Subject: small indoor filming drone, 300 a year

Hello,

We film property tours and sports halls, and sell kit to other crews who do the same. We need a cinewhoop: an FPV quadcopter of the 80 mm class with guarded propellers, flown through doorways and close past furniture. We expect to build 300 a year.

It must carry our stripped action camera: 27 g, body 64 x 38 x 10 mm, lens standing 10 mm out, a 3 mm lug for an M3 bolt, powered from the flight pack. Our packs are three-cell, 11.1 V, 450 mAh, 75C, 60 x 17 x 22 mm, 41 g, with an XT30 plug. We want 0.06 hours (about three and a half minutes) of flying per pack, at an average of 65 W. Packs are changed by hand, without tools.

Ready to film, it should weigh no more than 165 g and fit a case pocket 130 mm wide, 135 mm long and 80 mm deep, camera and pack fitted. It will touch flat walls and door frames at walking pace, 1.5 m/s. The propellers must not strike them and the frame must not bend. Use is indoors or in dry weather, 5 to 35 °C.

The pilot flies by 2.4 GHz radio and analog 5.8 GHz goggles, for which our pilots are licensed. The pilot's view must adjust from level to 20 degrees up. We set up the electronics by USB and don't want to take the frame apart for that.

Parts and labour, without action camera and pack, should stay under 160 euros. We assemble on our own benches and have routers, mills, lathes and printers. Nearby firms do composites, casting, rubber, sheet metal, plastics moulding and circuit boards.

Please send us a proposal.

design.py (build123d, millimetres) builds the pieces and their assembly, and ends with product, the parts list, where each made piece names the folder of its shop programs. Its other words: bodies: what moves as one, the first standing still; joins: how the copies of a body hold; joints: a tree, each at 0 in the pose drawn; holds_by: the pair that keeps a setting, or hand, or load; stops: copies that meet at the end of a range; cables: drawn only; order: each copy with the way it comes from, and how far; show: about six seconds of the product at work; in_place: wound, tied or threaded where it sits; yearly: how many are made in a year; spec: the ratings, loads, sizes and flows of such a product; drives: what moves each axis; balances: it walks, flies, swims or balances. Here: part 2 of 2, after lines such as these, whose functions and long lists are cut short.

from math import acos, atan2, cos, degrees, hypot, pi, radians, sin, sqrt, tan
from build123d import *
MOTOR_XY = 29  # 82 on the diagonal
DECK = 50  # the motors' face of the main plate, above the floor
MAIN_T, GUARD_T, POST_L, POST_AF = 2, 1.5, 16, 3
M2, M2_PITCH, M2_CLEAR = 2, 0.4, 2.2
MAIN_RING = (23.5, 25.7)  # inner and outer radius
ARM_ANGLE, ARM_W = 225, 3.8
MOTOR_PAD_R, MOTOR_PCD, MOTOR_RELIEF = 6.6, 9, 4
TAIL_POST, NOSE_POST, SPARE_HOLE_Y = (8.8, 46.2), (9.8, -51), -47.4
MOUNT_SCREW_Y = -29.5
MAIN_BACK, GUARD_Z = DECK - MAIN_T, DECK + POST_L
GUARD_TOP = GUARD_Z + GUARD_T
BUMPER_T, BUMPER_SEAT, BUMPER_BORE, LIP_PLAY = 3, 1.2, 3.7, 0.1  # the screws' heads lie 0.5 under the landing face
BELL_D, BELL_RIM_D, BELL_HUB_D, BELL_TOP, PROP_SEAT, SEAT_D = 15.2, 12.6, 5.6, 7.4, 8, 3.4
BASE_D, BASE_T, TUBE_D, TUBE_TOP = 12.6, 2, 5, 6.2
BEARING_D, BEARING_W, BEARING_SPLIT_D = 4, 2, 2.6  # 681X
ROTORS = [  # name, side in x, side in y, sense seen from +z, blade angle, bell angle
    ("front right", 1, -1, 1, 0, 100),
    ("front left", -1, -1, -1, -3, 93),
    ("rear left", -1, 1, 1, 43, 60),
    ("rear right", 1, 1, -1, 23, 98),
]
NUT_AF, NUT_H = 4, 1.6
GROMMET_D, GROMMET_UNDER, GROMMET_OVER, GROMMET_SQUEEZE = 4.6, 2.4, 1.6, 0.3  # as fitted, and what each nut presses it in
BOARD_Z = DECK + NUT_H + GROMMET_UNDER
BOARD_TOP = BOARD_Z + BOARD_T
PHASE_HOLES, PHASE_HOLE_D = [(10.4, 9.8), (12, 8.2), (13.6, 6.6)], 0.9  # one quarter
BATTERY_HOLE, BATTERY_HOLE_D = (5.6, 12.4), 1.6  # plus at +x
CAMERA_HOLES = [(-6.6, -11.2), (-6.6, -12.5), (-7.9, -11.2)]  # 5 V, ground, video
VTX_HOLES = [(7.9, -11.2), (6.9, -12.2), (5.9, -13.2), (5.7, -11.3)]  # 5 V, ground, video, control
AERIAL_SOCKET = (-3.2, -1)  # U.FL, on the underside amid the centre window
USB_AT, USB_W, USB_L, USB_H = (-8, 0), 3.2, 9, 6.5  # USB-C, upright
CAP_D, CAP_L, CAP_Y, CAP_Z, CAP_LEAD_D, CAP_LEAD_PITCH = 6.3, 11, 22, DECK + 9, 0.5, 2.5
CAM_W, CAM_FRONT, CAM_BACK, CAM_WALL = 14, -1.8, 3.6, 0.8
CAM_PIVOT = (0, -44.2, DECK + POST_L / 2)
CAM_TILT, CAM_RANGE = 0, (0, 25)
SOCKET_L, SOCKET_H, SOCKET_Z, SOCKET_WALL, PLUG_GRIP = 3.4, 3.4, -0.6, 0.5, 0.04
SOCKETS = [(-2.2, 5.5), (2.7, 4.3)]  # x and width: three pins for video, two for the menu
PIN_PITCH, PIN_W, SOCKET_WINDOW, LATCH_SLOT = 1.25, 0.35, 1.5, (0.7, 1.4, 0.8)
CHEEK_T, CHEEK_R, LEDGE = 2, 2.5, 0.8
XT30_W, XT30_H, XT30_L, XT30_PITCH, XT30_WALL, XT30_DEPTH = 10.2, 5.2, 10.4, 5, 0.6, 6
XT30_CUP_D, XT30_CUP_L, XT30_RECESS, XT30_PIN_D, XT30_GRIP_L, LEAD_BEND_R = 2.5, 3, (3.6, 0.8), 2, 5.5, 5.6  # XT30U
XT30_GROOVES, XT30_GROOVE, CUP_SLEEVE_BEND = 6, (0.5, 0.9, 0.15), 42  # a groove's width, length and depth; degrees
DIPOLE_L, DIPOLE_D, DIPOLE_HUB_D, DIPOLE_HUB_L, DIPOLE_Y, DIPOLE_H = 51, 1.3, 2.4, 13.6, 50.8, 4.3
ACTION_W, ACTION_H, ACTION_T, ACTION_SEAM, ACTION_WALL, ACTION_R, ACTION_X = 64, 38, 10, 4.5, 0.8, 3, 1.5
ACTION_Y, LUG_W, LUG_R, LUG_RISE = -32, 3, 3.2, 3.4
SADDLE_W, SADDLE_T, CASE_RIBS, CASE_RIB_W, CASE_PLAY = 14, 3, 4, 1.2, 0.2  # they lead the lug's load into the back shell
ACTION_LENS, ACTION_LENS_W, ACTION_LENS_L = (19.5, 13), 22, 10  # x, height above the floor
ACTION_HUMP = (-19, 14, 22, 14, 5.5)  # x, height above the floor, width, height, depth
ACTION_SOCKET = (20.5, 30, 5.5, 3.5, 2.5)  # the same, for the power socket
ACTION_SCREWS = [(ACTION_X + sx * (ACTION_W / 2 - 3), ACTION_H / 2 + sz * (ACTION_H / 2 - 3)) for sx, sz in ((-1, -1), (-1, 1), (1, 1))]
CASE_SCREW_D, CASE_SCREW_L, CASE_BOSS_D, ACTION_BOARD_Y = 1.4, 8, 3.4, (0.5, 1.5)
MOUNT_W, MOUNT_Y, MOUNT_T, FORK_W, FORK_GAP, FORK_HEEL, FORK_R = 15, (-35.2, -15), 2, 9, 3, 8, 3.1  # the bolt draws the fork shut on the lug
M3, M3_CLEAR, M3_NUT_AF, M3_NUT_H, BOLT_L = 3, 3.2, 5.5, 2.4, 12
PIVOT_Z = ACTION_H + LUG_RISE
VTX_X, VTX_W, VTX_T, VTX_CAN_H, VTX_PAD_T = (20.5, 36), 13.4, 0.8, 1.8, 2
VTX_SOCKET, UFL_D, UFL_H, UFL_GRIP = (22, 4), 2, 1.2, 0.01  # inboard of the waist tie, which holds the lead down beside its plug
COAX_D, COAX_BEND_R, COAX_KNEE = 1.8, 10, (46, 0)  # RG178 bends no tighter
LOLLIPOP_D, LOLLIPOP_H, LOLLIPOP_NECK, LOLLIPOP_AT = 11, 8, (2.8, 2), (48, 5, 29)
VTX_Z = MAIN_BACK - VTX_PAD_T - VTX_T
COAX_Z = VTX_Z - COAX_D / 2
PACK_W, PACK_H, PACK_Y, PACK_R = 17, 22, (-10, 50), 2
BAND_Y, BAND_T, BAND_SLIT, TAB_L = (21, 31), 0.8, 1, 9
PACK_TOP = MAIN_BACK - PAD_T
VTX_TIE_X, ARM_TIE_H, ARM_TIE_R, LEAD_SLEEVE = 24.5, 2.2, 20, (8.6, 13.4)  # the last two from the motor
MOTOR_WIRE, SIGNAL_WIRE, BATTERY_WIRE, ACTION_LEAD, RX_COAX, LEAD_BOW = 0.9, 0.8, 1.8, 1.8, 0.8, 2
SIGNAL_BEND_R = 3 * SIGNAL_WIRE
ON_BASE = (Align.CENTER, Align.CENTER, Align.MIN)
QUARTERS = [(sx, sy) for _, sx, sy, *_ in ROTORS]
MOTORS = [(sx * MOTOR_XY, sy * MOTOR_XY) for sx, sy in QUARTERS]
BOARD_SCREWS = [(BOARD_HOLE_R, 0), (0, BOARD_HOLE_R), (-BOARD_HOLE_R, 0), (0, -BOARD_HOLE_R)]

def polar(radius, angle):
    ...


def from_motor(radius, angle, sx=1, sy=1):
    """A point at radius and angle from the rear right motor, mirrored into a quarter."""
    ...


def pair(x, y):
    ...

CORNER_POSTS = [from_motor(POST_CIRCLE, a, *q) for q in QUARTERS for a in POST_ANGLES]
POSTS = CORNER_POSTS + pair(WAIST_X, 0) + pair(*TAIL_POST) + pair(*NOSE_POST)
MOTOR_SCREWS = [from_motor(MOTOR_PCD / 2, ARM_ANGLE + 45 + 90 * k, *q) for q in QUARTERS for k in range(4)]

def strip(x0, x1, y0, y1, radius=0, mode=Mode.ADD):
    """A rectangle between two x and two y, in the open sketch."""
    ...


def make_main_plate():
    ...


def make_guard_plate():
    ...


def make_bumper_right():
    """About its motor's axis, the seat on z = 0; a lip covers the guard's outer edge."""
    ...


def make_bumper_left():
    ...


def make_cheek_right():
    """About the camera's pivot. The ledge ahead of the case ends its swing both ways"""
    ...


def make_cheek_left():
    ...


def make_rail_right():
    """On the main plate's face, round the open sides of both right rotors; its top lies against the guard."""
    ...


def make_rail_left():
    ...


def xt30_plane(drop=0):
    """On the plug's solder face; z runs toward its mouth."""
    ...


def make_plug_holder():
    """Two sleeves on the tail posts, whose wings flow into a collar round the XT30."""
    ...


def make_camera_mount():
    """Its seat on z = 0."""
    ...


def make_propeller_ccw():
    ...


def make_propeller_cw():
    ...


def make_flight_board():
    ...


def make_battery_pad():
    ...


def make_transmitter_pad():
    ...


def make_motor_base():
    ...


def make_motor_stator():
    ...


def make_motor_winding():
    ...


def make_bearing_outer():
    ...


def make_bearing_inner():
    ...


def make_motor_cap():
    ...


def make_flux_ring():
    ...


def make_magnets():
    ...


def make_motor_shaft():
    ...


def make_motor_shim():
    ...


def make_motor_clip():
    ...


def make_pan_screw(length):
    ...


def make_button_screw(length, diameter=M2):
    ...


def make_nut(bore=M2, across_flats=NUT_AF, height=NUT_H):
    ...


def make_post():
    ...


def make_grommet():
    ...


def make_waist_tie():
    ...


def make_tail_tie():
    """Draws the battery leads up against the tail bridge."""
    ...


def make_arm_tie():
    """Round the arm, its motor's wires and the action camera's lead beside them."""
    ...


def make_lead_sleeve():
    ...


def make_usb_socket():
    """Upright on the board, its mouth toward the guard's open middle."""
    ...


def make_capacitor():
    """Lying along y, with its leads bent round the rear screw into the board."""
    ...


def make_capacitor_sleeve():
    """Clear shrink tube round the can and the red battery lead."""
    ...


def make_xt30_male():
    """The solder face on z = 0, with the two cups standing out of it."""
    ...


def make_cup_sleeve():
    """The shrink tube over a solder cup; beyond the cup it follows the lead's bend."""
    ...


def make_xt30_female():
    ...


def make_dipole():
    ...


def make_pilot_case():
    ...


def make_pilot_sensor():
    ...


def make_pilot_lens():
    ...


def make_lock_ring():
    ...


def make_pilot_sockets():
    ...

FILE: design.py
def make_signal_plug():
    """1.25 mm pitch, three ways; it points to -y."""
    width, height = SOCKETS[0][1] - 2 * SOCKET_WALL + PLUG_GRIP, SOCKET_H - 2 * SOCKET_WALL + PLUG_GRIP
    with BuildPart() as plug:
        Box(width, SOCKET_L, height, align=(Align.CENTER, Align.MIN, Align.CENTER))
        with Locations((0, SOCKET_L - 1, 0)):
            Box(SOCKETS[0][1], 1, SOCKET_H - 0.4, align=(Align.CENTER, Align.MIN, Align.CENTER))
        with Locations((0, SOCKET_L - 1, height / 2)), GridLocations(PIN_PITCH, 0, 3, 1):  # one slot for each contact's catch
            Box(*LATCH_SLOT, align=(Align.CENTER, Align.MAX, Align.CENTER), mode=Mode.SUBTRACT)
    return plug.part


def action_shell(y0, y1, closed):
    """One half of the action camera's case, from y0 to y1, with a floor on the closed side."""
    with BuildPart() as shell:
        with BuildSketch(Plane.XZ.offset(-y1)):
            strip(ACTION_X - ACTION_W / 2, ACTION_X + ACTION_W / 2, 0, ACTION_H, ACTION_R)
        extrude(amount=y1 - y0)
        faces = shell.faces().sort_by(Axis.Y)
        fillet(faces[closed].edges(), 1)
        chamfer(shell.faces().sort_by(Axis.Y)[-1 - closed].edges(), 0.25)  # the seam
        with BuildSketch(Plane.XZ.offset(-y1 - ACTION_WALL * (1 + 2 * closed))):
            strip(ACTION_X - ACTION_W / 2 + ACTION_WALL, ACTION_X + ACTION_W / 2 - ACTION_WALL, ACTION_WALL, ACTION_H - ACTION_WALL, ACTION_R - ACTION_WALL)
        extrude(amount=y1 - y0, mode=Mode.SUBTRACT)
    return shell.part


def make_action_front():
    front = -ACTION_T / 2
    shell = action_shell(front, front + ACTION_SEAM, 0)
    with BuildPart() as case:
        add(shell)
        with BuildSketch(Plane.XZ.offset(-front)), Locations(ACTION_LENS):
            RectangleRounded(ACTION_LENS_W, ACTION_LENS_W, 4)
        extrude(amount=ACTION_LENS_L)
        with BuildSketch(Plane.XZ), Locations(ACTION_LENS):
            RectangleRounded(ACTION_LENS_W - 2, ACTION_LENS_W - 2, 3)
        extrude(amount=ACTION_LENS_L - front - 1, mode=Mode.SUBTRACT)
        with BuildSketch(Plane.XZ), Locations(ACTION_LENS):
            Circle(7)
        extrude(amount=ACTION_LENS_L - front, mode=Mode.SUBTRACT)
        with BuildSketch(Plane.XZ.offset(-front)), Locations((-20, 12), (-10, 12)):
            Circle(2.5)  # the two buttons
        extrude(amount=0.6)
        with BuildSketch(Plane.XZ.offset(-ACTION_BOARD_Y[0])), Locations(ACTION_SCREWS):
            Circle(CASE_BOSS_D / 2)
            Circle(CASE_SCREW_D / 2, mode=Mode.SUBTRACT)
        extrude(amount=ACTION_BOARD_Y[0] - front - ACTION_WALL)
        with BuildSketch(Plane.XY.offset(ACTION_H)):  # for the lug's saddle
            strip(-SADDLE_W / 2 - CASE_PLAY, SADDLE_W / 2 + CASE_PLAY, -LUG_R - CASE_PLAY, 0)
        extrude(amount=-SADDLE_T, mode=Mode.SUBTRACT)
    return case.part


def make_action_back():
    back = ACTION_T / 2
    shell = action_shell(ACTION_SEAM - back, back, -1)
    x, z, width, height, depth = ACTION_HUMP
    with BuildPart() as case:
        add(shell)
        with BuildSketch(Plane.XZ.offset(-back)), Locations((x, z)):  # over the power board's coil
            RectangleRounded(width, height, 1.5)
        extrude(amount=-depth)
        fillet(case.faces().sort_by(Axis.Y)[-1].edges(), 0.8)
        with BuildSketch(Plane.XZ), Locations((x, z)):
            Rectangle(width - 2, height - 2)
        extrude(amount=1 - back - depth, mode=Mode.SUBTRACT)
        with BuildSketch(Plane.XZ.offset(-back)):
            with Locations((-8, 29), (21, 14)):
                RectangleRounded(7, 7, 1.2)  # card door and button
        extrude(amount=-0.6)
        with BuildSketch(Plane.XZ.offset(-ACTION_BOARD_Y[1])), Locations(ACTION_SCREWS):
            Circle(CASE_BOSS_D / 2)
        extrude(amount=ACTION_BOARD_Y[1] - back + ACTION_WALL)
        with Locations(Plane.XZ.offset(-back)), Locations(ACTION_SCREWS):
            Cylinder(CASE_SCREW_D / 2 + 0.1, ACTION_T, mode=Mode.SUBTRACT)
        with BuildSketch(Plane.XY.offset(ACTION_H)):
            strip(-SADDLE_W / 2, SADDLE_W / 2, -LUG_R, back - 1)
        extrude(amount=-SADDLE_T)
        with BuildSketch(Plane.XZ.offset(ACTION_WALL - back)), Locations((0, ACTION_H / 2)), GridLocations((SADDLE_W - CASE_RIB_W) / (CASE_RIBS - 1), 0, CASE_RIBS, 1):
            Rectangle(CASE_RIB_W, ACTION_H - 2 * ACTION_WALL)
        extrude(amount=back - ACTION_WALL - ACTION_BOARD_Y[1] - CASE_PLAY)
        with BuildSketch(Plane.YZ), Locations((0, PIVOT_Z)):
            Circle(LUG_R)
            strip(-LUG_R, LUG_R, -LUG_RISE, 0)
            Circle(M3_CLEAR / 2, mode=Mode.SUBTRACT)
        extrude(amount=LUG_W / 2, both=True)
    return case.part


def make_action_board():
    with BuildPart() as board:
        with BuildSketch(Plane.XZ.offset(-ACTION_BOARD_Y[1])):
            strip(ACTION_X - ACTION_W / 2 + 1, ACTION_X + ACTION_W / 2 - 1, 1, ACTION_H - 1, ACTION_R - 1)
            with Locations(ACTION_SCREWS):
                Circle(CASE_SCREW_D / 2 + 0.1, mode=Mode.SUBTRACT)
            strip(-SADDLE_W / 2 - CASE_PLAY, SADDLE_W / 2 + CASE_PLAY, ACTION_H - SADDLE_T - CASE_PLAY, ACTION_H, mode=Mode.SUBTRACT)
        extrude(amount=ACTION_BOARD_Y[1] - ACTION_BOARD_Y[0])
        with BuildSketch(Plane.XZ.offset(-ACTION_BOARD_Y[0])), Locations((-10, 19)):
            Rectangle(26, 24)  # the processor's shield
        extrude(amount=2)
        with BuildSketch(Plane.XZ.offset(-ACTION_BOARD_Y[1])), Locations(ACTION_HUMP[:2]):
            Rectangle(ACTION_HUMP[2] - 4, ACTION_HUMP[3] - 4)  # the step-down module
        extrude(amount=-6)
    return board.part


def make_action_lens():
    with BuildPart() as lens:
        with BuildSketch(Plane.XZ.offset(-ACTION_BOARD_Y[0])), Locations(ACTION_LENS):
            Rectangle(17, 17)
        extrude(amount=5)
        with BuildSketch(Plane.XZ), Locations(ACTION_LENS):
            Circle(7)
        extrude(amount=ACTION_T / 2 + ACTION_LENS_L - 0.3)
    return lens.part


def make_action_socket():
    x, z, width, height, depth = ACTION_SOCKET
    with BuildPart() as socket:
        with Locations((x, ACTION_T / 2, z)):
            Box(width, depth, height, align=(Align.CENTER, Align.MIN, Align.CENTER))
        with Locations((x + width / 2, ACTION_T / 2 + depth / 2, z)):  # its plug, seated
            Box(5, depth - 1, height - 0.6)
    return socket.part


def make_transmitter():
    with BuildPart() as vtx:
        with BuildSketch():
            strip(*VTX_X, -VTX_W / 2, VTX_W / 2, 0.5)
        extrude(amount=VTX_T)
        with BuildSketch():
            strip(VTX_X[0] + 2.2, VTX_X[1] - 4, 0.4 - VTX_W / 2, VTX_SOCKET[1] - 3)  # the shield, beside the antenna's lead
        extrude(amount=-VTX_CAN_H)
        with BuildSketch(), Locations(VTX_SOCKET):
            Circle(UFL_D / 2)
        extrude(amount=-UFL_H)
    return vtx.part


def make_antenna_lead():
    """A U.FL plug and a stiff coaxial lead, which lies along the transmitter and sweeps down to the cap."""
    start, knee = Vector(*VTX_SOCKET, COAX_Z), Vector(*COAX_KNEE, COAX_Z)
    with BuildPart() as antenna:
        with BuildLine() as lead:
            FilletPolyline(start, knee, LOLLIPOP_AT, radius=COAX_BEND_R)
        with BuildSketch(Plane(start, z_dir=knee - start)):
            Circle(COAX_D / 2)
        sweep(path=lead.line)
        with BuildSketch(Plane.XY.offset(VTX_Z - 0.2)), Locations(VTX_SOCKET):
            Circle(UFL_D / 2 + 0.5)
        extrude(amount=-UFL_H - 1)
        with BuildSketch(Plane.XY.offset(VTX_Z)), Locations(VTX_SOCKET):
            Circle((UFL_D - UFL_GRIP) / 2)
        extrude(amount=-UFL_H, mode=Mode.SUBTRACT)
    return antenna.part


def make_antenna_cap():
    with BuildPart() as cap:
        Cylinder(LOLLIPOP_D / 2, LOLLIPOP_H)
        fillet(cap.edges().filter_by(GeomType.CIRCLE), 3)
        Cylinder(LOLLIPOP_NECK[0] / 2, LOLLIPOP_H / 2 + LOLLIPOP_NECK[1], align=ON_BASE)
        Cylinder(COAX_D / 2, LOLLIPOP_H, align=ON_BASE, mode=Mode.SUBTRACT)
    return cap.part


def make_pack():
    with BuildPart() as pack:
        Box(PACK_W, PACK_Y[1] - PACK_Y[0], PACK_H, align=(Align.CENTER, Align.MIN, Align.MAX))
        fillet(pack.edges(), PACK_R)
    return pack.part


def make_band():
    """Stretched round spine, pad and pack; slit on one side, with a ribbed pull tab on the other."""
    shoulder, bottom, width = PACK_TOP - DECK, PACK_TOP - PACK_H - DECK, BAND_Y[1] - BAND_Y[0]
    spine = MOTOR_XY - sqrt(MAIN_RING[0] ** 2 - (MOTOR_XY - BAND_Y[0]) ** 2)  # half its width
    side = [(spine, 0), (PACK_W / 2, shoulder), (PACK_W / 2, bottom)]
    with BuildSketch(Plane.XZ) as inside:
        Polygon(*side, *((-x, z) for x, z in side[::-1]), align=None)
        fillet(inside.vertices().group_by(Axis.Y)[0], PACK_R)
    with BuildPart() as band:
        extrude(offset(inside.sketch, BAND_T, mode=Mode.PRIVATE), width / 2, both=True)
        extrude(inside.sketch, width / 2, both=True, mode=Mode.SUBTRACT)
        with BuildSketch(Plane.XY.offset(shoulder)) as tab:
            strip(PACK_W / 2 + BAND_T / 2, PACK_W / 2 + BAND_T + TAB_L, -width / 2, width / 2)
            fillet(tab.vertices().group_by(Axis.X)[-1], width / 2 - 0.5)
        extrude(amount=-BAND_T)
        with Locations((PACK_W / 2 + TAB_L * 0.65, 0, shoulder)), GridLocations(1.6, 0, 3, 1):
            Box(0.6, width / 2, 0.6)
        with Locations((-PACK_W / 2, 0, 0)):
            Box(PACK_W - 2 * spine + 2 * BAND_T, BAND_SLIT, PACK_H, mode=Mode.SUBTRACT)
    return band.part


# ---- Places

FLIP = Rot(180, 0, 0)
MOTOR_PLACES = [Location((x, y, DECK), (0, 0, degrees(atan2(-y, -x)) - 45)) for x, y in MOTORS]
BELL_PLACES = [Location((x, y, DECK), (0, 0, rotor[5])) for (x, y), rotor in zip(MOTORS, ROTORS)]
PROP_PLACES = [Location((x, y, DECK + PROP_SEAT), (0, 0, rotor[4])) for (x, y), rotor in zip(MOTORS, ROTORS)]
BEARING_SEATS = [Pos(0, 0, 0), Pos(0, 0, TUBE_TOP - BEARING_W)]
CAM_PLACE = Location(CAM_PIVOT, (CAM_TILT, 0, 0))
XT30_PLACE = Location(xt30_plane())
ACTION_PLACE = Pos(0, ACTION_Y, 0)
LOLLIPOP_PLACE = Location(Plane(LOLLIPOP_AT, z_dir=Vector(*COAX_KNEE, COAX_Z) - LOLLIPOP_AT))


def on_arm(radius, sx, sy):
    """On a motor's arm, x pointing at the motor."""
    return Location((*from_motor(radius, ARM_ANGLE, sx, sy), DECK), (0, 0, degrees(atan2(sy, sx))))


if __name__ == "__main__":
    post, nut, grommet, sleeve, cup = make_post(), make_nut(), make_grommet(), make_lead_sleeve(), make_cup_sleeve()
    pan_6, button_4, button_6, button_12 = make_pan_screw(6), make_button_screw(4), make_button_screw(6), make_button_screw(12)
    case_screw = make_button_screw(CASE_SCREW_L, CASE_SCREW_D)
    bumper_right, bumper_left, prop_ccw, prop_cw = make_bumper_right(), make_bumper_left(), make_propeller_ccw(), make_propeller_cw()
    base, stator, winding, outer, inner = make_motor_base(), make_motor_stator(), make_motor_winding(), make_bearing_outer(), make_bearing_inner()
    cap, flux_ring, magnets, shaft, shim, clip = make_motor_cap(), make_flux_ring(), make_magnets(), make_motor_shaft(), make_motor_shim(), make_motor_clip()
    assembly = Compound(children=[
        Pos(0, 0, MAIN_BACK) * make_main_plate(),  # Main plate-1
        Pos(0, 0, GUARD_Z) * make_guard_plate(),  # Guard plate-1
        *[Pos(x, y, DECK) * post for x, y in POSTS],  # Post
        *[Pos(x, y, MAIN_BACK) * FLIP * button_6 for x, y in POSTS],  # Frame screw
        *[Pos(x, y, GUARD_TOP) * button_6 for x, y in POSTS[10:]],  # Frame screw
        *[Pos(x, y, GUARD_TOP + BUMPER_SEAT) * pan_6 for x, y in CORNER_POSTS],  # Guard screw
        *[Pos(x, y, GUARD_TOP) * pan_6 for x, y in POSTS[8:10]],  # Guard screw
        Location((*MOTORS[3], GUARD_TOP)) * bumper_right,  # Bumper right-1
        Location((*MOTORS[1], GUARD_TOP), (0, 0, 180)) * bumper_right,  # Bumper right-2
        Location((*MOTORS[2], GUARD_TOP)) * bumper_left,  # Bumper left-1
        Location((*MOTORS[0], GUARD_TOP), (0, 0, 180)) * bumper_left,  # Bumper left-2
        *[place * base for place in MOTOR_PLACES],  # Motor base
        *[place * stator for place in MOTOR_PLACES],  # Motor stator
        *[place * winding for place in MOTOR_PLACES],  # Motor winding
        *[place * seat * outer for place in MOTOR_PLACES for seat in BEARING_SEATS],  # Bearing outer ring
        *[place * seat * inner for place in BELL_PLACES for seat in BEARING_SEATS],  # Bearing inner ring
        *[place * cap for place in BELL_PLACES],  # Motor bell
        *[place * flux_ring for place in BELL_PLACES],  # Motor flux ring
        *[place * magnets for place in BELL_PLACES],  # Motor magnets
        *[place * shaft for place in BELL_PLACES],  # Motor shaft
        *[place * shim for place in BELL_PLACES],  # Motor shim
        *[place * clip for place in BELL_PLACES],  # Motor clip
        *[Pos(x, y, MAIN_BACK) * FLIP * button_4 for x, y in MOTOR_SCREWS],  # Motor screw
        *[place * prop_ccw for place in PROP_PLACES[0::2]],  # Propeller CCW
        *[place * prop_cw for place in PROP_PLACES[1::2]],  # Propeller CW
        *[on_arm(sum(LEAD_SLEEVE) / 2, *q) * sleeve for q in QUARTERS],  # Lead sleeve
        on_arm(ARM_TIE_R, *QUARTERS[0]) * Rot(0, 0, 180) * Pos(0, ACTION_LEAD / 2) * make_arm_tie(),  # Arm tie-1
        Pos(0, 0, BOARD_Z) * make_flight_board(),  # Flight board-1
        Pos(*USB_AT, BOARD_TOP) * make_usb_socket(),  # USB socket-1
        *[Pos(x, y, BOARD_Z) * grommet for x, y in BOARD_SCREWS],  # Grommet
        *[Pos(x, y, MAIN_BACK) * FLIP * button_12 for x, y in BOARD_SCREWS[:3]],  # Board screw
        Pos(*BOARD_SCREWS[3], MAIN_BACK - MOUNT_T) * FLIP * make_button_screw(14),  # Long board screw-1
        *[Pos(x, y, z) * nut for z in (DECK, BOARD_TOP + GROMMET_OVER) for x, y in BOARD_SCREWS],  # Board nut
        Pos(0, 0, CAP_Z) * make_capacitor(),  # Capacitor-1
        Pos(0, 0, CAP_Z) * make_capacitor_sleeve(),  # Capacitor sleeve-1
        Pos(0, 0, DECK) * make_plug_holder(),  # Plug holder-1
        XT30_PLACE * make_xt30_male(),  # Battery connector-1
        *[XT30_PLACE * Pos(x, y) * cup for x, y in pair(XT30_PITCH / 2, 0)],  # Cup sleeve
        Pos(0, DIPOLE_Y, DECK + DIPOLE_H) * make_dipole(),  # Receiver antenna-1
        Location((0, TAIL_POST[1], GUARD_TOP), (0, 0, 90)) * make_tail_tie(),  # Tail tie-1
        Pos(CAM_PIVOT) * make_cheek_right(),  # Camera cheek right-1
        Pos(CAM_PIVOT) * make_cheek_left(),  # Camera cheek left-1
        Pos(0, 0, DECK) * make_rail_right(),  # Rotor rail right-1
        Pos(0, 0, DECK) * make_rail_left(),  # Rotor rail left-1
        *[Pos(CAM_PIVOT) * Rot(0, side * 90, 0) * Pos(0, 0, CAM_W / 2 + CHEEK_T) * button_4 for side in (1, -1)],  # Tilt screw
        CAM_PLACE * make_pilot_case(),  # Pilot camera case-1
        CAM_PLACE * make_pilot_sensor(),  # Pilot camera sensor-1
        CAM_PLACE * make_pilot_lens(),  # Pilot camera lens-1
        CAM_PLACE * make_lock_ring(),  # Pilot camera lock ring-1
        CAM_PLACE * make_pilot_sockets(),  # Pilot camera sockets-1
        CAM_PLACE * Pos(SOCKETS[0][0], CAM_BACK + 1, SOCKET_Z) * make_signal_plug(),  # Camera plug-1
        Pos(0, 0, MAIN_BACK) * make_camera_mount(),  # Camera mount-1
        Pos(0, MOUNT_SCREW_Y, MAIN_BACK - MOUNT_T) * FLIP * button_6,  # Frame screw
        Pos(0, MOUNT_SCREW_Y, DECK) * nut,  # Mount nut-1
        ACTION_PLACE * make_action_front(),  # Action camera front-1
        ACTION_PLACE * make_action_back(),  # Action camera back-1
        ACTION_PLACE * make_action_board(),  # Action camera board-1
        ACTION_PLACE * make_action_lens(),  # Action camera lens-1
        ACTION_PLACE * make_action_socket(),  # Action camera socket-1
        *[Location((x, ACTION_Y + ACTION_T / 2, z), (-90, 0, 0)) * case_screw for x, z in ACTION_SCREWS],  # Action camera screw
        Location((FORK_W / 2, ACTION_Y, PIVOT_Z), (0, 90, 0)) * make_button_screw(BOLT_L, M3),  # Camera bolt-1
        Location((-FORK_W / 2, ACTION_Y, PIVOT_Z), (0, -90, 0)) * make_nut(M3, M3_NUT_AF, M3_NUT_H),  # Camera nut-1
        Pos(0, 0, VTX_Z + VTX_T) * make_transmitter_pad(),  # Transmitter pad-1
        Pos(0, 0, VTX_Z) * make_transmitter(),  # Video transmitter-1
        Pos(0, 0, 0) * make_antenna_lead(),  # Video antenna-1
        LOLLIPOP_PLACE * make_antenna_cap(),  # Video antenna cap-1
        Pos(VTX_TIE_X, 0, DECK) * make_waist_tie(),  # Waist tie-1
        Pos(0, 0, PACK_TOP) * make_battery_pad(),  # Battery pad-1
        Pos(0, PACK_Y[0], PACK_TOP) * make_pack(),  # Battery-1
        XT30_PLACE * make_xt30_female(),  # Battery plug-1
        Pos(0, sum(BAND_Y) / 2, DECK) * make_band(),  # Battery band-1
    ])

# ---- Leads

WIRE_COLOURS = {"red": "#e8452c", "black": "#1c1c1e", "yellow": "#f2d230", "white": "#d8dcdc"}


def lead(diameter, colour, points, moving=0):
    """A wire through points; the last few, if any, ride on the pilot camera."""
    points = [Vector(p) for p in points]
    through = []
    for k, point in enumerate(points):
        before, after = points[max(k - 1, 0)], points[min(k + 1, len(points) - 1)]
        way = (point - before if k else after - point).normalized() + (after - point if k + 1 < len(points) else point - before).normalized()
        through.append(["pilot camera" if k >= len(points) - moving else "frame", [round(v, 2) for v in point], [round(v, 3) for v in way.normalized()]])
    return {"d": diameter, "finish": f"{WIRE_COLOURS[colour]} plastic", "through": through}


def on(place, x, y, z):
    return (place * Pos(x, y, z)).position


def twisted(course, strand, strands, radius, turns, steps=14):
    """Points of one strand wound round a smooth course."""
    centre, points = Edge.make_spline([Vector(p) for p in course]), []
    for k in range(steps + 1):
        way = centre % (k / steps)
        across = (Vector(1, 0, 0) - way * way.X).normalized()
        angle = 2 * pi * (strand / strands + turns * k / steps)
        points.append(centre @ (k / steps) + (across * cos(angle) + way.cross(across) * sin(angle)) * radius)
    return points


def phase_lead(sx, sy, k):
    """From the winding along the arm, and up through a hole of the board. Where no tie holds it, its slack stands in a bow."""
    side, hole, low = sx * sy * (1 - k), Vector(sx * PHASE_HOLES[k][0], sy * PHASE_HOLES[k][1]), MOTOR_WIRE / 2 + 0.15
    arm, bow = on_arm(0, sx, sy), 0 if (sx, sy) == QUARTERS[0] else LEAD_BOW
    run = [on(arm, -4.6, side * 0.95, 2.2), on(arm, -6.2, side * 0.95, 1.05), *(on(arm, -r, side * 0.95, low) for r in LEAD_SLEEVE), on(arm, -ARM_TIE_R, side * 0.95 - sx * sy * bow / 2, low + bow)]
    outward = (Vector(run[-1].X, run[-1].Y) - hole).normalized()
    rise = [hole + outward * r + (0, 0, z) for r, z in ((2.7, DECK + 0.8 + bow / 4), (0.8, DECK + 2), (0, BOARD_Z), (0, BOARD_TOP + 0.3))]
    return lead(MOTOR_WIRE, "black", run + rise)


def battery_lead(side, colour, course):
    """From the cup's end under the tail bridge, past the capacitor, and into the board from below."""
    bend = [on(XT30_PLACE, side * XT30_PITCH / 2, LEAD_BEND_R * (1 - cos(radians(a))), -XT30_CUP_L - LEAD_BEND_R * sin(radians(a))) for a in (CUP_SLEEVE_BEND * k / 3 for k in range(4))]
    x, y = side * BATTERY_HOLE[0], BATTERY_HOLE[1]
    tied = [(side * 1.7, TAIL_POST[1] + along, GUARD_Z - BATTERY_WIRE / 2) for along in (0.6, -1.4)]
    under = [(x + side * out, y + back, BOARD_Z + up) for out, back, up in ((0.5, 6.4, 0.9), (0.8, 5.2, -1.8), (0.4, 2.6, -2.9), (0.1, 0.7, -1.9), (0, 0, 0))]
    return lead(BATTERY_WIRE, colour, [*bend, *tied, *course, *under])


def pack_lead(side, colour):
    x, z = side * XT30_PITCH / 2, PACK_TOP - PACK_H / 2 - 3
    mouth = [on(XT30_PLACE, x, 0, XT30_L + XT30_GRIP_L + out) for out in (0, 1)]
    return lead(BATTERY_WIRE, colour, [*mouth, (x, 63, 38.8), (x, 60, 33.4), (x, PACK_Y[1] + 4, z), (x, PACK_Y[1], z)])


def camera_lead(k, colour):
    """Twisted, low along the spine and then up to the plug; its bow is the slack for the camera's tilt."""
    twist = twisted([(-6.4, -17.2, DECK + 1.4), (-6.2, -21.6, DECK + 1.6), (-3.4, -25, DECK + 3.6), (-1, -27.4, DECK + 7), (-0.8, -30.8, DECK + 7.8)], k, 3, 0.5, 2.25, 18)
    pin = SOCKETS[0][0] + (k - 1) * PIN_PITCH
    plug = [on(CAM_PLACE, pin, CAM_BACK + SOCKET_L + out, SOCKET_Z) for out in (3, 1)]
    x, y = CAMERA_HOLES[k]
    return lead(SIGNAL_WIRE, colour, [(x, y, BOARD_Z), (x + 0.3, y - 1.6, BOARD_Z - 1.7), *twist, *plug], moving=2)


def transmitter_lead(k, colour):
    x, y = VTX_HOLES[k]
    step = (k - 1.5) * 0.85
    drop = [(x, y + SIGNAL_BEND_R * (1 - cos(radians(a))), BOARD_Z - SIGNAL_BEND_R * sin(radians(a))) for a in (0, 30, 60)]  # clear of the high-side switches
    return lead(SIGNAL_WIRE, colour, [*drop, (7.4 - step, -7.6, DECK + 1.4), (12, -4.4 + step, DECK + 1.6), (16.5, -7.2 + step, DECK + 1.6), (19.6 + step, -10.6, DECK - 1.5), (21.6 + step, -9.6, VTX_Z + 1.5), (21.9 + step, -VTX_W / 2, VTX_Z + VTX_T / 2)])


def action_lead(side, colour):
    """From the battery holes across the board to the sleeve."""
    over = BOARD_TOP + 2.2
    course = [(side * BATTERY_HOLE[0], BATTERY_HOLE[1] - 0.9, BOARD_TOP + 0.3), (side * 3.6, 9, over), (0.3 + side * 0.4, 4.6, over - side * 0.4), (1.2 - side * 0.4, 0.5, over - side * 0.3), (3.2 + side * 0.45, -3.8, over), (5.3 + side * 0.4, -7.4, over)]
    return lead(SIGNAL_WIRE, colour, course)


def action_tail(side, colour):
    x, z, width, _, depth = ACTION_SOCKET
    y, z = ACTION_Y + (ACTION_T + depth) / 2, z + side * 0.6
    return lead(SIGNAL_WIRE, colour, [(26, -22.5, 37 + side * 0.45), (30.2, -23.2, z + 5.8), (32, -24.4, z + 3.2), (30.6, y, z + 0.6), (x + width / 2 + 2.5, y, z)])


ACTION_SLEEVE = [(5.3, -7.4, BOARD_TOP + 2.2), (7.6, -11, BOARD_TOP + 1.7), (10.4, -14.3, BOARD_Z - 0.1), (12.8, -16.8, DECK), (16.4, -20.2, DECK - 4.6), (21, -22, 39.5), (26, -22.5, 37)]
DIPOLE_LEAD = [(*AERIAL_SOCKET, BOARD_Z - 1.6), (-6.6, -1.6, DECK + 1.4), (-9.4, 2, DECK + 0.8), (-6.6, 7.4, DECK + 0.8), (-3.2, 12, DECK + 0.8), (-3.4, 18, DECK + 1.2), (-4, 26, DECK + 1.6), (-3.4, 36, DECK + 2.2), (-0.6, 43, DECK + 3.8), (0, 47, DECK + DIPOLE_H), (0, DIPOLE_Y - DIPOLE_HUB_D / 2, DECK + DIPOLE_H)]

# ---- Product

MOTOR = "brushless outrunner motor 1202, 6000 KV, shaft 1.5, sensorless, 6 A"
PILOT_CAMERA = "analog FPV nano camera 14 x 14, 5 V 0.1 A"
ACTION_CAMERA = "stripped 4K action camera in light case, with 12 V power board"
ANTENNA = "5.8 GHz lollipop antenna with stiff RG178 lead and U.FL plug"
XT30 = "XT30U-M battery connector, 30 A"
PACK = "LiPo battery pack 3S 11.1 V 0.45 Ah 75C with XT30 plug"
PROPELLER = "push-on drone propeller 45 mm, four blades, for a 1.5 mm shaft"
GREY, PURPLE, CLEAR_PURPLE = "#968b84 anodised", "#5a489e plastic", "clear #8a00c8"
PLATE = "aluminium 7075-T6"
SOFT = "TPU"  # 95 Shore A
PRINTED = "PETG"
PAD_STOCK = "rubber"


def thread(male, start, end, diameter=M2, pitch=M2_PITCH):
    return {"male": male, "d": diameter, "pitch": pitch, "from": list(start), "to": list(end)}


def bought(name, material, finish, grams, **more):
    return {"bought": name, "material": material, "finish": finish, "grams": grams, **more}


def screw(kind, length, finish="blackened steel"):
    return bought(f"{kind} M2x{length}", "steel", finish, round(0.07 + 0.019 * length, 2), threads=[thread(True, (0, 0, 0), (0, 0, -length))])


def copies(name, first, last=None):
    return [f"{name}-{n}" for n in range(first, (last or first) + 1)]


def stator_of(n):
    return [f"Motor {part}-{n}" for part in ("base", "stator", "winding")] + copies("Bearing outer ring", 2 * n - 1, 2 * n)


def bell_of(n):
    return [f"Motor {part}-{n}" for part in ("bell", "flux ring", "magnets", "shaft", "shim", "clip")] + copies("Bearing inner ring", 2 * n - 1, 2 * n)


def put(names, way, travel=30):
    return {"put": names, "from": list(way), "travel": travel}


UP, DOWN = (0, 0, 1), (0, 0, -1)
PROPELLERS = ["Propeller CCW-1", "Propeller CW-1", "Propeller CCW-2", "Propeller CW-2"]
PILOT = [f"Pilot camera {part}-1" for part in ("case", "sensor", "lens", "lock ring", "sockets")]
ACTION = [f"Action camera {part}-1" for part in ("front", "back", "board", "lens", "socket")] + copies("Action camera screw", 1, 3)
ROTOR_NAMES = [f"{rotor[0]} rotor" for rotor in ROTORS]
PLUG_WAY = tuple(xt30_plane().z_dir)

product = {
    "name": "Cinewhoop FPV quadcopter drone, 80 mm class",
    "yearly": 300,
    "pieces": {
        "Main plate": {"folder": "main_plate", "material": PLATE, "finish": GREY},
        "Guard plate": {"folder": "guard_plate", "material": PLATE, "finish": GREY},
        "Bumper right": {"folder": "bumper_right", "material": SOFT, "finish": PURPLE},
        "Bumper left": {"folder": "bumper_left", "material": SOFT, "finish": PURPLE},
        "Camera cheek right": {"folder": "cheek_right", "material": PRINTED, "finish": PURPLE},
        "Camera cheek left": {"folder": "cheek_left", "material": PRINTED, "finish": PURPLE},
        "Rotor rail right": {"folder": "rail_right", "material": PRINTED, "finish": PURPLE},
        "Rotor rail left": {"folder": "rail_left", "material": PRINTED, "finish": PURPLE},
        "Plug holder": {"folder": "plug_holder", "material": SOFT, "finish": PURPLE},
        "Camera mount": {"folder": "camera_mount", "material": SOFT, "finish": PURPLE},
        "Flight board": {"folder": "flight_board", "material": "FR4", "finish": "black plastic"},
        "Battery pad": {"folder": "battery_pad", "material": PAD_STOCK, "finish": "#3a382f rubber"},
        "Transmitter pad": {"folder": "transmitter_pad", "material": PAD_STOCK, "finish": "#8a867c rubber"},
        "Propeller CCW": bought(f"{PROPELLER}, anticlockwise", "PC", CLEAR_PURPLE, 0.5),
        "Propeller CW": bought(f"{PROPELLER}, clockwise", "PC", CLEAR_PURPLE, 0.5),
        "Motor base": bought(MOTOR, "aluminium 7075", "black anodised", 0.55, threads=[thread(False, (*polar(MOTOR_PCD / 2, a), 0), (*polar(MOTOR_PCD / 2, a), BASE_T)) for a in (0, 90, 180, 270)]),
        "Motor stator": bought(MOTOR, "electrical steel", "dark grey paint", 0.7),
        "Motor winding": bought(MOTOR, "copper", "copper", 0.55),
        "Bearing outer ring": bought(MOTOR, "bearing steel", "steel", 0.08),
        "Bearing inner ring": bought(MOTOR, "bearing steel", "steel", 0.04),
        "Motor bell": bought(MOTOR, "aluminium 6061-T6", "#e4e0dc paint", 0.38),
        "Motor flux ring": bought(MOTOR, "steel", "blackened steel", 0.9),
        "Motor magnets": bought(MOTOR, "neodymium magnet", "nickel", 0.5),
        "Motor shaft": bought(MOTOR, "stainless steel 420", "steel", 0.2),
        "Motor shim": bought(MOTOR, "brass", "brass", 0.005),
        "Motor clip": bought(MOTOR, "spring steel", "steel", 0.012),
        "Post": bought("hexagon standoff M2 x 16, female-female, 3 across flats, aluminium", "aluminium 6061-T6", "black anodised", 0.21, threads=[thread(False, (0, 0, 0), (0, 0, POST_L / 2)), thread(False, (0, 0, POST_L), (0, 0, POST_L / 2))]),
        "Frame screw": screw("button head socket screw with nylon patch", 6),
        "Guard screw": screw("JIS B1111 pan head screw with nylon patch", 6, "nickel"),
        "Motor screw": screw("button head socket screw with nylon patch", 4),
        "Tilt screw": screw("button head socket screw with nylon patch", 4),
        "Board screw": screw("button head socket screw with nylon patch", 12),
        "Long board screw": screw("button head socket screw with nylon patch", 14),

        "Board nut": bought("nylon hexagon nut M2", "PA6", "black plastic", 0.02, threads=[thread(False, (0, 0, 0), (0, 0, NUT_H))]),
        "Mount nut": {"bought": "ISO4032 M2", "finish": "stainless steel"},
        "Camera bolt": bought("button head socket screw with nylon patch M3x12", "steel", "blackened steel", 0.75, threads=[thread(True, (0, 0, 0), (0, 0, -BOLT_L), M3, 0.5)]),
        "Camera nut": {"bought": "ISO4032 M3", "finish": "blackened steel"},
        "Grommet": bought("flight controller damping grommet M2, for a 3 mm hole", "silicone", "black rubber", 0.06),
        "USB socket": bought("USB-C socket, upright, 6.5 mm high", "steel", "nickel", 0.6),
        "Capacitor": bought("electrolytic capacitor 220 uF 16 V low ESR, 6.3 x 11", "aluminium", "black plastic", 0.55),
        "Capacitor sleeve": bought("clear heat-shrink tube 8 mm", "polyolefin", "clear", 0.1, flexible=True),
        "Lead sleeve": bought("self-adhesive harness tape 5 mm", "PET", "#2a2626 plastic", 0.02, flexible=True),
        "Arm tie": bought("cable tie 1.8 x 70, nylon", "PA6", "black plastic", 0.05, flexible=True),
        "Tail tie": bought("cable tie 1.8 x 70, nylon", "PA6", "black plastic", 0.05, flexible=True),
        "Waist tie": bought("cable tie 1.8 x 70, nylon", "PA6", "black plastic", 0.07, flexible=True),
        "Battery connector": bought(XT30, "PA6", "#f2b21c plastic", 0.8),
        "Cup sleeve": bought("black heat-shrink tube 3 mm", "polyolefin", "black plastic", 0.02, flexible=True),
        "Receiver antenna": bought("2.4 GHz T dipole antenna with U.FL lead", "copper", "white plastic", 0.5),
        "Pilot camera case": bought(PILOT_CAMERA, "ABS", "black plastic", 0.8, threads=[thread(False, (side * CAM_W / 2, 0, 0), (side * (CAM_W / 2 - 3), 0, 0)) for side in (1, -1)]),
        "Pilot camera sensor": bought(PILOT_CAMERA, "FR4", "green plastic", 0.35),
        "Pilot camera lens": bought(PILOT_CAMERA, "ABS", "#242426 plastic", 0.7),
        "Pilot camera lock ring": bought(PILOT_CAMERA, "ABS", "black plastic", 0.05),
        "Pilot camera sockets": bought(PILOT_CAMERA, "PA6", "#e6e4cf plastic", 0.1),
        "Camera plug": bought("crimp plug housing 1.25 mm pitch, 3 ways", "PA6", "white plastic", 0.05),
        "Action camera front": bought(ACTION_CAMERA, "PC-ABS", "#4a4140 plastic", 3.7, threads=[thread(False, (x, ACTION_BOARD_Y[0], z), (x, ACTION_WALL - ACTION_T / 2, z), CASE_SCREW_D, 0.3) for x, z in ACTION_SCREWS]),
        "Action camera back": bought(ACTION_CAMERA, "PC-ABS", "#322e2e plastic", 3.8),
        "Action camera board": bought(ACTION_CAMERA, "FR4", "green plastic", 11),
        "Action camera lens": bought(ACTION_CAMERA, "glass", "#14181e plastic", 8),
        "Action camera socket": bought(ACTION_CAMERA, "PA6", "#e6e4cf plastic", 0.2),
        "Action camera screw": bought(ACTION_CAMERA, "steel", "blackened steel", 0.1, threads=[thread(True, (0, 0, 0), (0, 0, -CASE_SCREW_L), CASE_SCREW_D, 0.3)]),
        "Video transmitter": bought("5.8 GHz analog video transmitter module 350 mW, 5 V 0.5 A", "FR4", "nickel", 1.2),
        "Video antenna": bought(ANTENNA, "brass", "#c8906a plastic", 0.6),
        "Video antenna cap": bought(ANTENNA, "PC", "black plastic", 1),
        "Battery": bought(PACK, "lithium polymer", "#26262a plastic", 40),  # without its balance lead
        "Battery plug": bought(PACK, "PA6", "#f2b21c plastic", 1),
        "Battery band": bought("rubber battery band 10 mm with pull tab", "rubber", "black rubber", 0.9),
    },
    "bodies": {
        "frame": ["Main plate-1"],
        **{name: [*bell_of(n + 1), PROPELLERS[n]] for n, name in enumerate(ROTOR_NAMES)},
        "pilot camera": [*PILOT, "Camera plug-1", *copies("Tilt screw", 1, 2)],
    },
    "joins": [
        *[[prop, f"Motor shaft-{n + 1}", "press"] for n, prop in enumerate(PROPELLERS)],
        *[[sleeve, "Main plate-1", "glue"] for sleeve in copies("Lead sleeve", 1, 4)],  # by the tape's own adhesive
        ["Arm tie-1", "Main plate-1", "tie"],
        ["Tail tie-1", "Guard plate-1", "tie"],
        ["Waist tie-1", "Main plate-1", "tie"],
        ["Waist tie-1", "Video transmitter-1", "tie"],
        ["Waist tie-1", "Video antenna-1", "tie"],
        ["Capacitor-1", "Flight board-1", "solder"],
        ["USB socket-1", "Flight board-1", "solder"],
        ["Capacitor sleeve-1", "Capacitor-1", "press"],  # shrunk on
        *[[sleeve, "Battery connector-1", "press"] for sleeve in copies("Cup sleeve", 1, 2)],  # shrunk on
        ["Battery connector-1", "Plug holder-1", "press"],
        ["Receiver antenna-1", "Plug holder-1", "snap"],
        ["Camera plug-1", "Pilot camera sockets-1", "press"],  # a friction plug
        ["Action camera lens-1", "Action camera board-1", "glue"],  # sold fixed in the camera
        ["Transmitter pad-1", "Main plate-1", "glue"],
        ["Video antenna-1", "Video transmitter-1", "press"],  # a U.FL plug, which snaps on
        ["Battery pad-1", "Main plate-1", "glue"],
        ["Battery plug-1", "Battery connector-1", "press"],  # held by its sprung pins
        ["Battery band-1", "Battery-1", "tie"],
        ["Battery band-1", "Main plate-1", "tie"],
    ],
    "joints": [
        *[{"name": name, "type": "hinge", "on": "frame", "moves": name, "at": [x, y, DECK], "axis": [0, 0, 1]} for name, (x, y) in zip(ROTOR_NAMES, MOTORS)],
        {"name": "camera tilt", "type": "hinge", "on": "frame", "moves": "pilot camera", "at": list(CAM_PIVOT), "axis": [1, 0, 0], "range": [end - CAM_TILT for end in CAM_RANGE], "holds_by": ["Camera cheek right-1", "Pilot camera case-1"]},
    ],
    "stops": [{"joint": "camera tilt", "at": end - CAM_TILT, "between": ["Pilot camera case-1", "Camera cheek right-1"]} for end in CAM_RANGE],
    # Direct drive at 1.6 mN m/A: 2.5 A lasting, 5 A at peak, where the propeller runs at 46,000 rpm; a fresh pack gives 50,000 for a moment.
    "drives": [{"joint": name, "by": [f"Motor stator-{n + 1}", f"Motor magnets-{n + 1}"], "rated": 0.004, "peak": 0.008, "speed": 300000} for n, name in enumerate(ROTOR_NAMES)],
    "balances": True,  # only in flight, by its gyro; it lands on its bumpers, and on its back it tips onto a rim
    # Rails:
    #   VBAT  11.1 V (12.6 full), 20 A at peak: pack, XT30, 20 AWG pair, the board's battery holes; 220 uF across it
    #   5 V   1 A: step-down converter on the board
    #   3.3 V 0.3 A: regulator on the board, fed by 5 V or the USB socket through diodes, for the controllers, gyro, overlay and receiver
    # Each motor: a three-phase bridge with its own controller, 5 A at peak, by three black wires along its arm.
    #   It has no brake or encoder: the bridge brakes it, and the controller reads its back EMF.
    #   The bridge switches both sides at 24 kHz; a follower shuts each high side in 0.4 us, within 1.5 us of dead time.
    # Pilot camera: 5 V, ground and video by the twisted lead. Transmitter: 5 V, ground, video and control by four wires.
    # Action camera: VBAT by the thin pair. Receiver: on the board, coaxial lead to the dipole, with a loop of slack at its plug.
    # Stop: the radio's arming switch and its failsafe shut off all bridges; the XT30 isolates.
    # Pack and board have no fuse or cut-out, as in such craft: the controller reads the pack's voltage and warns in the video.
    # The board is cooled by the rotors' draught.
    "cables": [
        *[phase_lead(*q, k) for q in QUARTERS for k in range(3)],
        battery_lead(1, "red", [(0.6, 41.4, CAP_Z + 3.6), (1.6, 38, CAP_Z + 0.2), (4.15, 33, CAP_Z), (4.15, 29, CAP_Z), (4.15, CAP_Y + 0.8, CAP_Z), (4.7, 20.2, CAP_Z - 0.9)]),
        battery_lead(-1, "black", [(-2.6, 41.6, CAP_Z + 4.8), (-4.1, 37.5, CAP_Z + 1.7), (-4.4, 30, CAP_Z - 1.4), (-5, CAP_Y + 1, CAP_Z - 1.6)]),
        pack_lead(1, "red"),
        pack_lead(-1, "black"),
        *[camera_lead(k, colour) for k, colour in enumerate(("red", "black", "yellow"))],
        *[transmitter_lead(k, colour) for k, colour in enumerate(("red", "black", "yellow", "white"))],
        action_lead(1, "red"),
        action_lead(-1, "black"),
        lead(ACTION_LEAD, "black", ACTION_SLEEVE),
        action_tail(1, "red"),
        action_tail(-1, "black"),
        lead(RX_COAX, "black", DIPOLE_LEAD),
    ],
    "order": [
        {"put": ["Main plate-1"]},
        put(["Camera mount-1"], DOWN),
        put([*copies("Board screw", 1, 3), "Long board screw-1", "Frame screw-19"], DOWN),
        put([*copies("Board nut", 1, 4), "Mount nut-1"], UP),
        *[put(stator_of(n) + bell_of(n), UP) for n in (1, 2, 3, 4)],
        put(copies("Motor screw", 1, 16), DOWN),
        # The leads are soldered to the board while it is held above its studs: until they are taped and tied, they are long enough for that.
        {"group": "board", "steps": [{"put": ["Flight board-1"]}, put(["USB socket-1"], UP), put(copies("Grommet", 1, 4), UP), put(["Capacitor-1"], UP), put(["Capacitor sleeve-1"], (0, 1, 0))]},
        put(["@board"], UP),
        put(copies("Board nut", 5, 8), UP),
        {"put": copies("Lead sleeve", 1, 4), "in_place": "wound"},
        {"put": ["Arm tie-1"], "in_place": "tied"},
        put(copies("Post", 1, 14), UP),
        put(copies("Frame screw", 1, 14), DOWN),
        put(["Transmitter pad-1", "Battery pad-1"], DOWN),
        {"group": "transmitter", "steps": [{"put": ["Video transmitter-1"]}, put(["Video antenna-1", "Video antenna cap-1"], DOWN)]},
        put(["@transmitter"], DOWN),
        {"put": ["Waist tie-1"], "in_place": "tied"},
        {"group": "tail", "steps": [{"put": ["Plug holder-1"]}, put(["Battery connector-1"], PLUG_WAY), put(["Receiver antenna-1"], DOWN)]},
        put(["@tail"], UP),  # the dipole's plug is then pressed on through the centre window
        # The battery and camera leads don't reach over the posts: they are joined once the holder and the cheeks are seated.
        put(copies("Cup sleeve", 1, 2), [-v for v in PLUG_WAY]),  # slid down the leads when these are soldered into the cups
        {"group": "nose", "steps": [{"put": PILOT}, put(["Camera cheek right-1"], (1, 0, 0)), put(["Camera cheek left-1"], (-1, 0, 0)), put(["Tilt screw-1"], (1, 0, 0)), put(["Tilt screw-2"], (-1, 0, 0))]},
        put(["@nose"], UP),
        {"put": ["Camera plug-1"], "path": [[0, *polar(2 * SOCKET_L, CAM_TILT)], [0, 0, POST_L]]},
        put(["Rotor rail right-1", "Rotor rail left-1"], UP),
        put(["Guard plate-1"], UP),
        put([*copies("Frame screw", 15, 18), *copies("Guard screw", 9, 10)], UP),
        put([*copies("Bumper right", 1, 2), *copies("Bumper left", 1, 2)], UP),
        put(copies("Guard screw", 1, 8), UP),
        {"put": ["Tail tie-1"], "in_place": "tied"},
        put(PROPELLERS, UP),
        put(ACTION, DOWN, 50),
        put(["Camera bolt-1"], (1, 0, 0)),
        put(["Camera nut-1"], (-1, 0, 0)),
        put(["Battery-1", "Battery plug-1"], PLUG_WAY, 40),
        {"put": ["Battery band-1"], "in_place": "wound"},
    ],
    "show": [
        {"move": {"camera tilt": CAM_RANGE[0] - CAM_TILT}, "seconds": 0.6},
        {"move": {"camera tilt": CAM_RANGE[1] - CAM_TILT}, "seconds": 1},
        {"move": {name: 360 * rotor[3] for name, rotor in zip(ROTOR_NAMES, ROTORS)}, "seconds": 1.4},
        {"move": {name: 2880 * rotor[3] for name, rotor in zip(ROTOR_NAMES, ROTORS)}, "seconds": 3, "steady": True},
    ],
    "spec": {"grams": 153, "volts": 11.1, "watts": 65, "run_hours": 0.06},
}
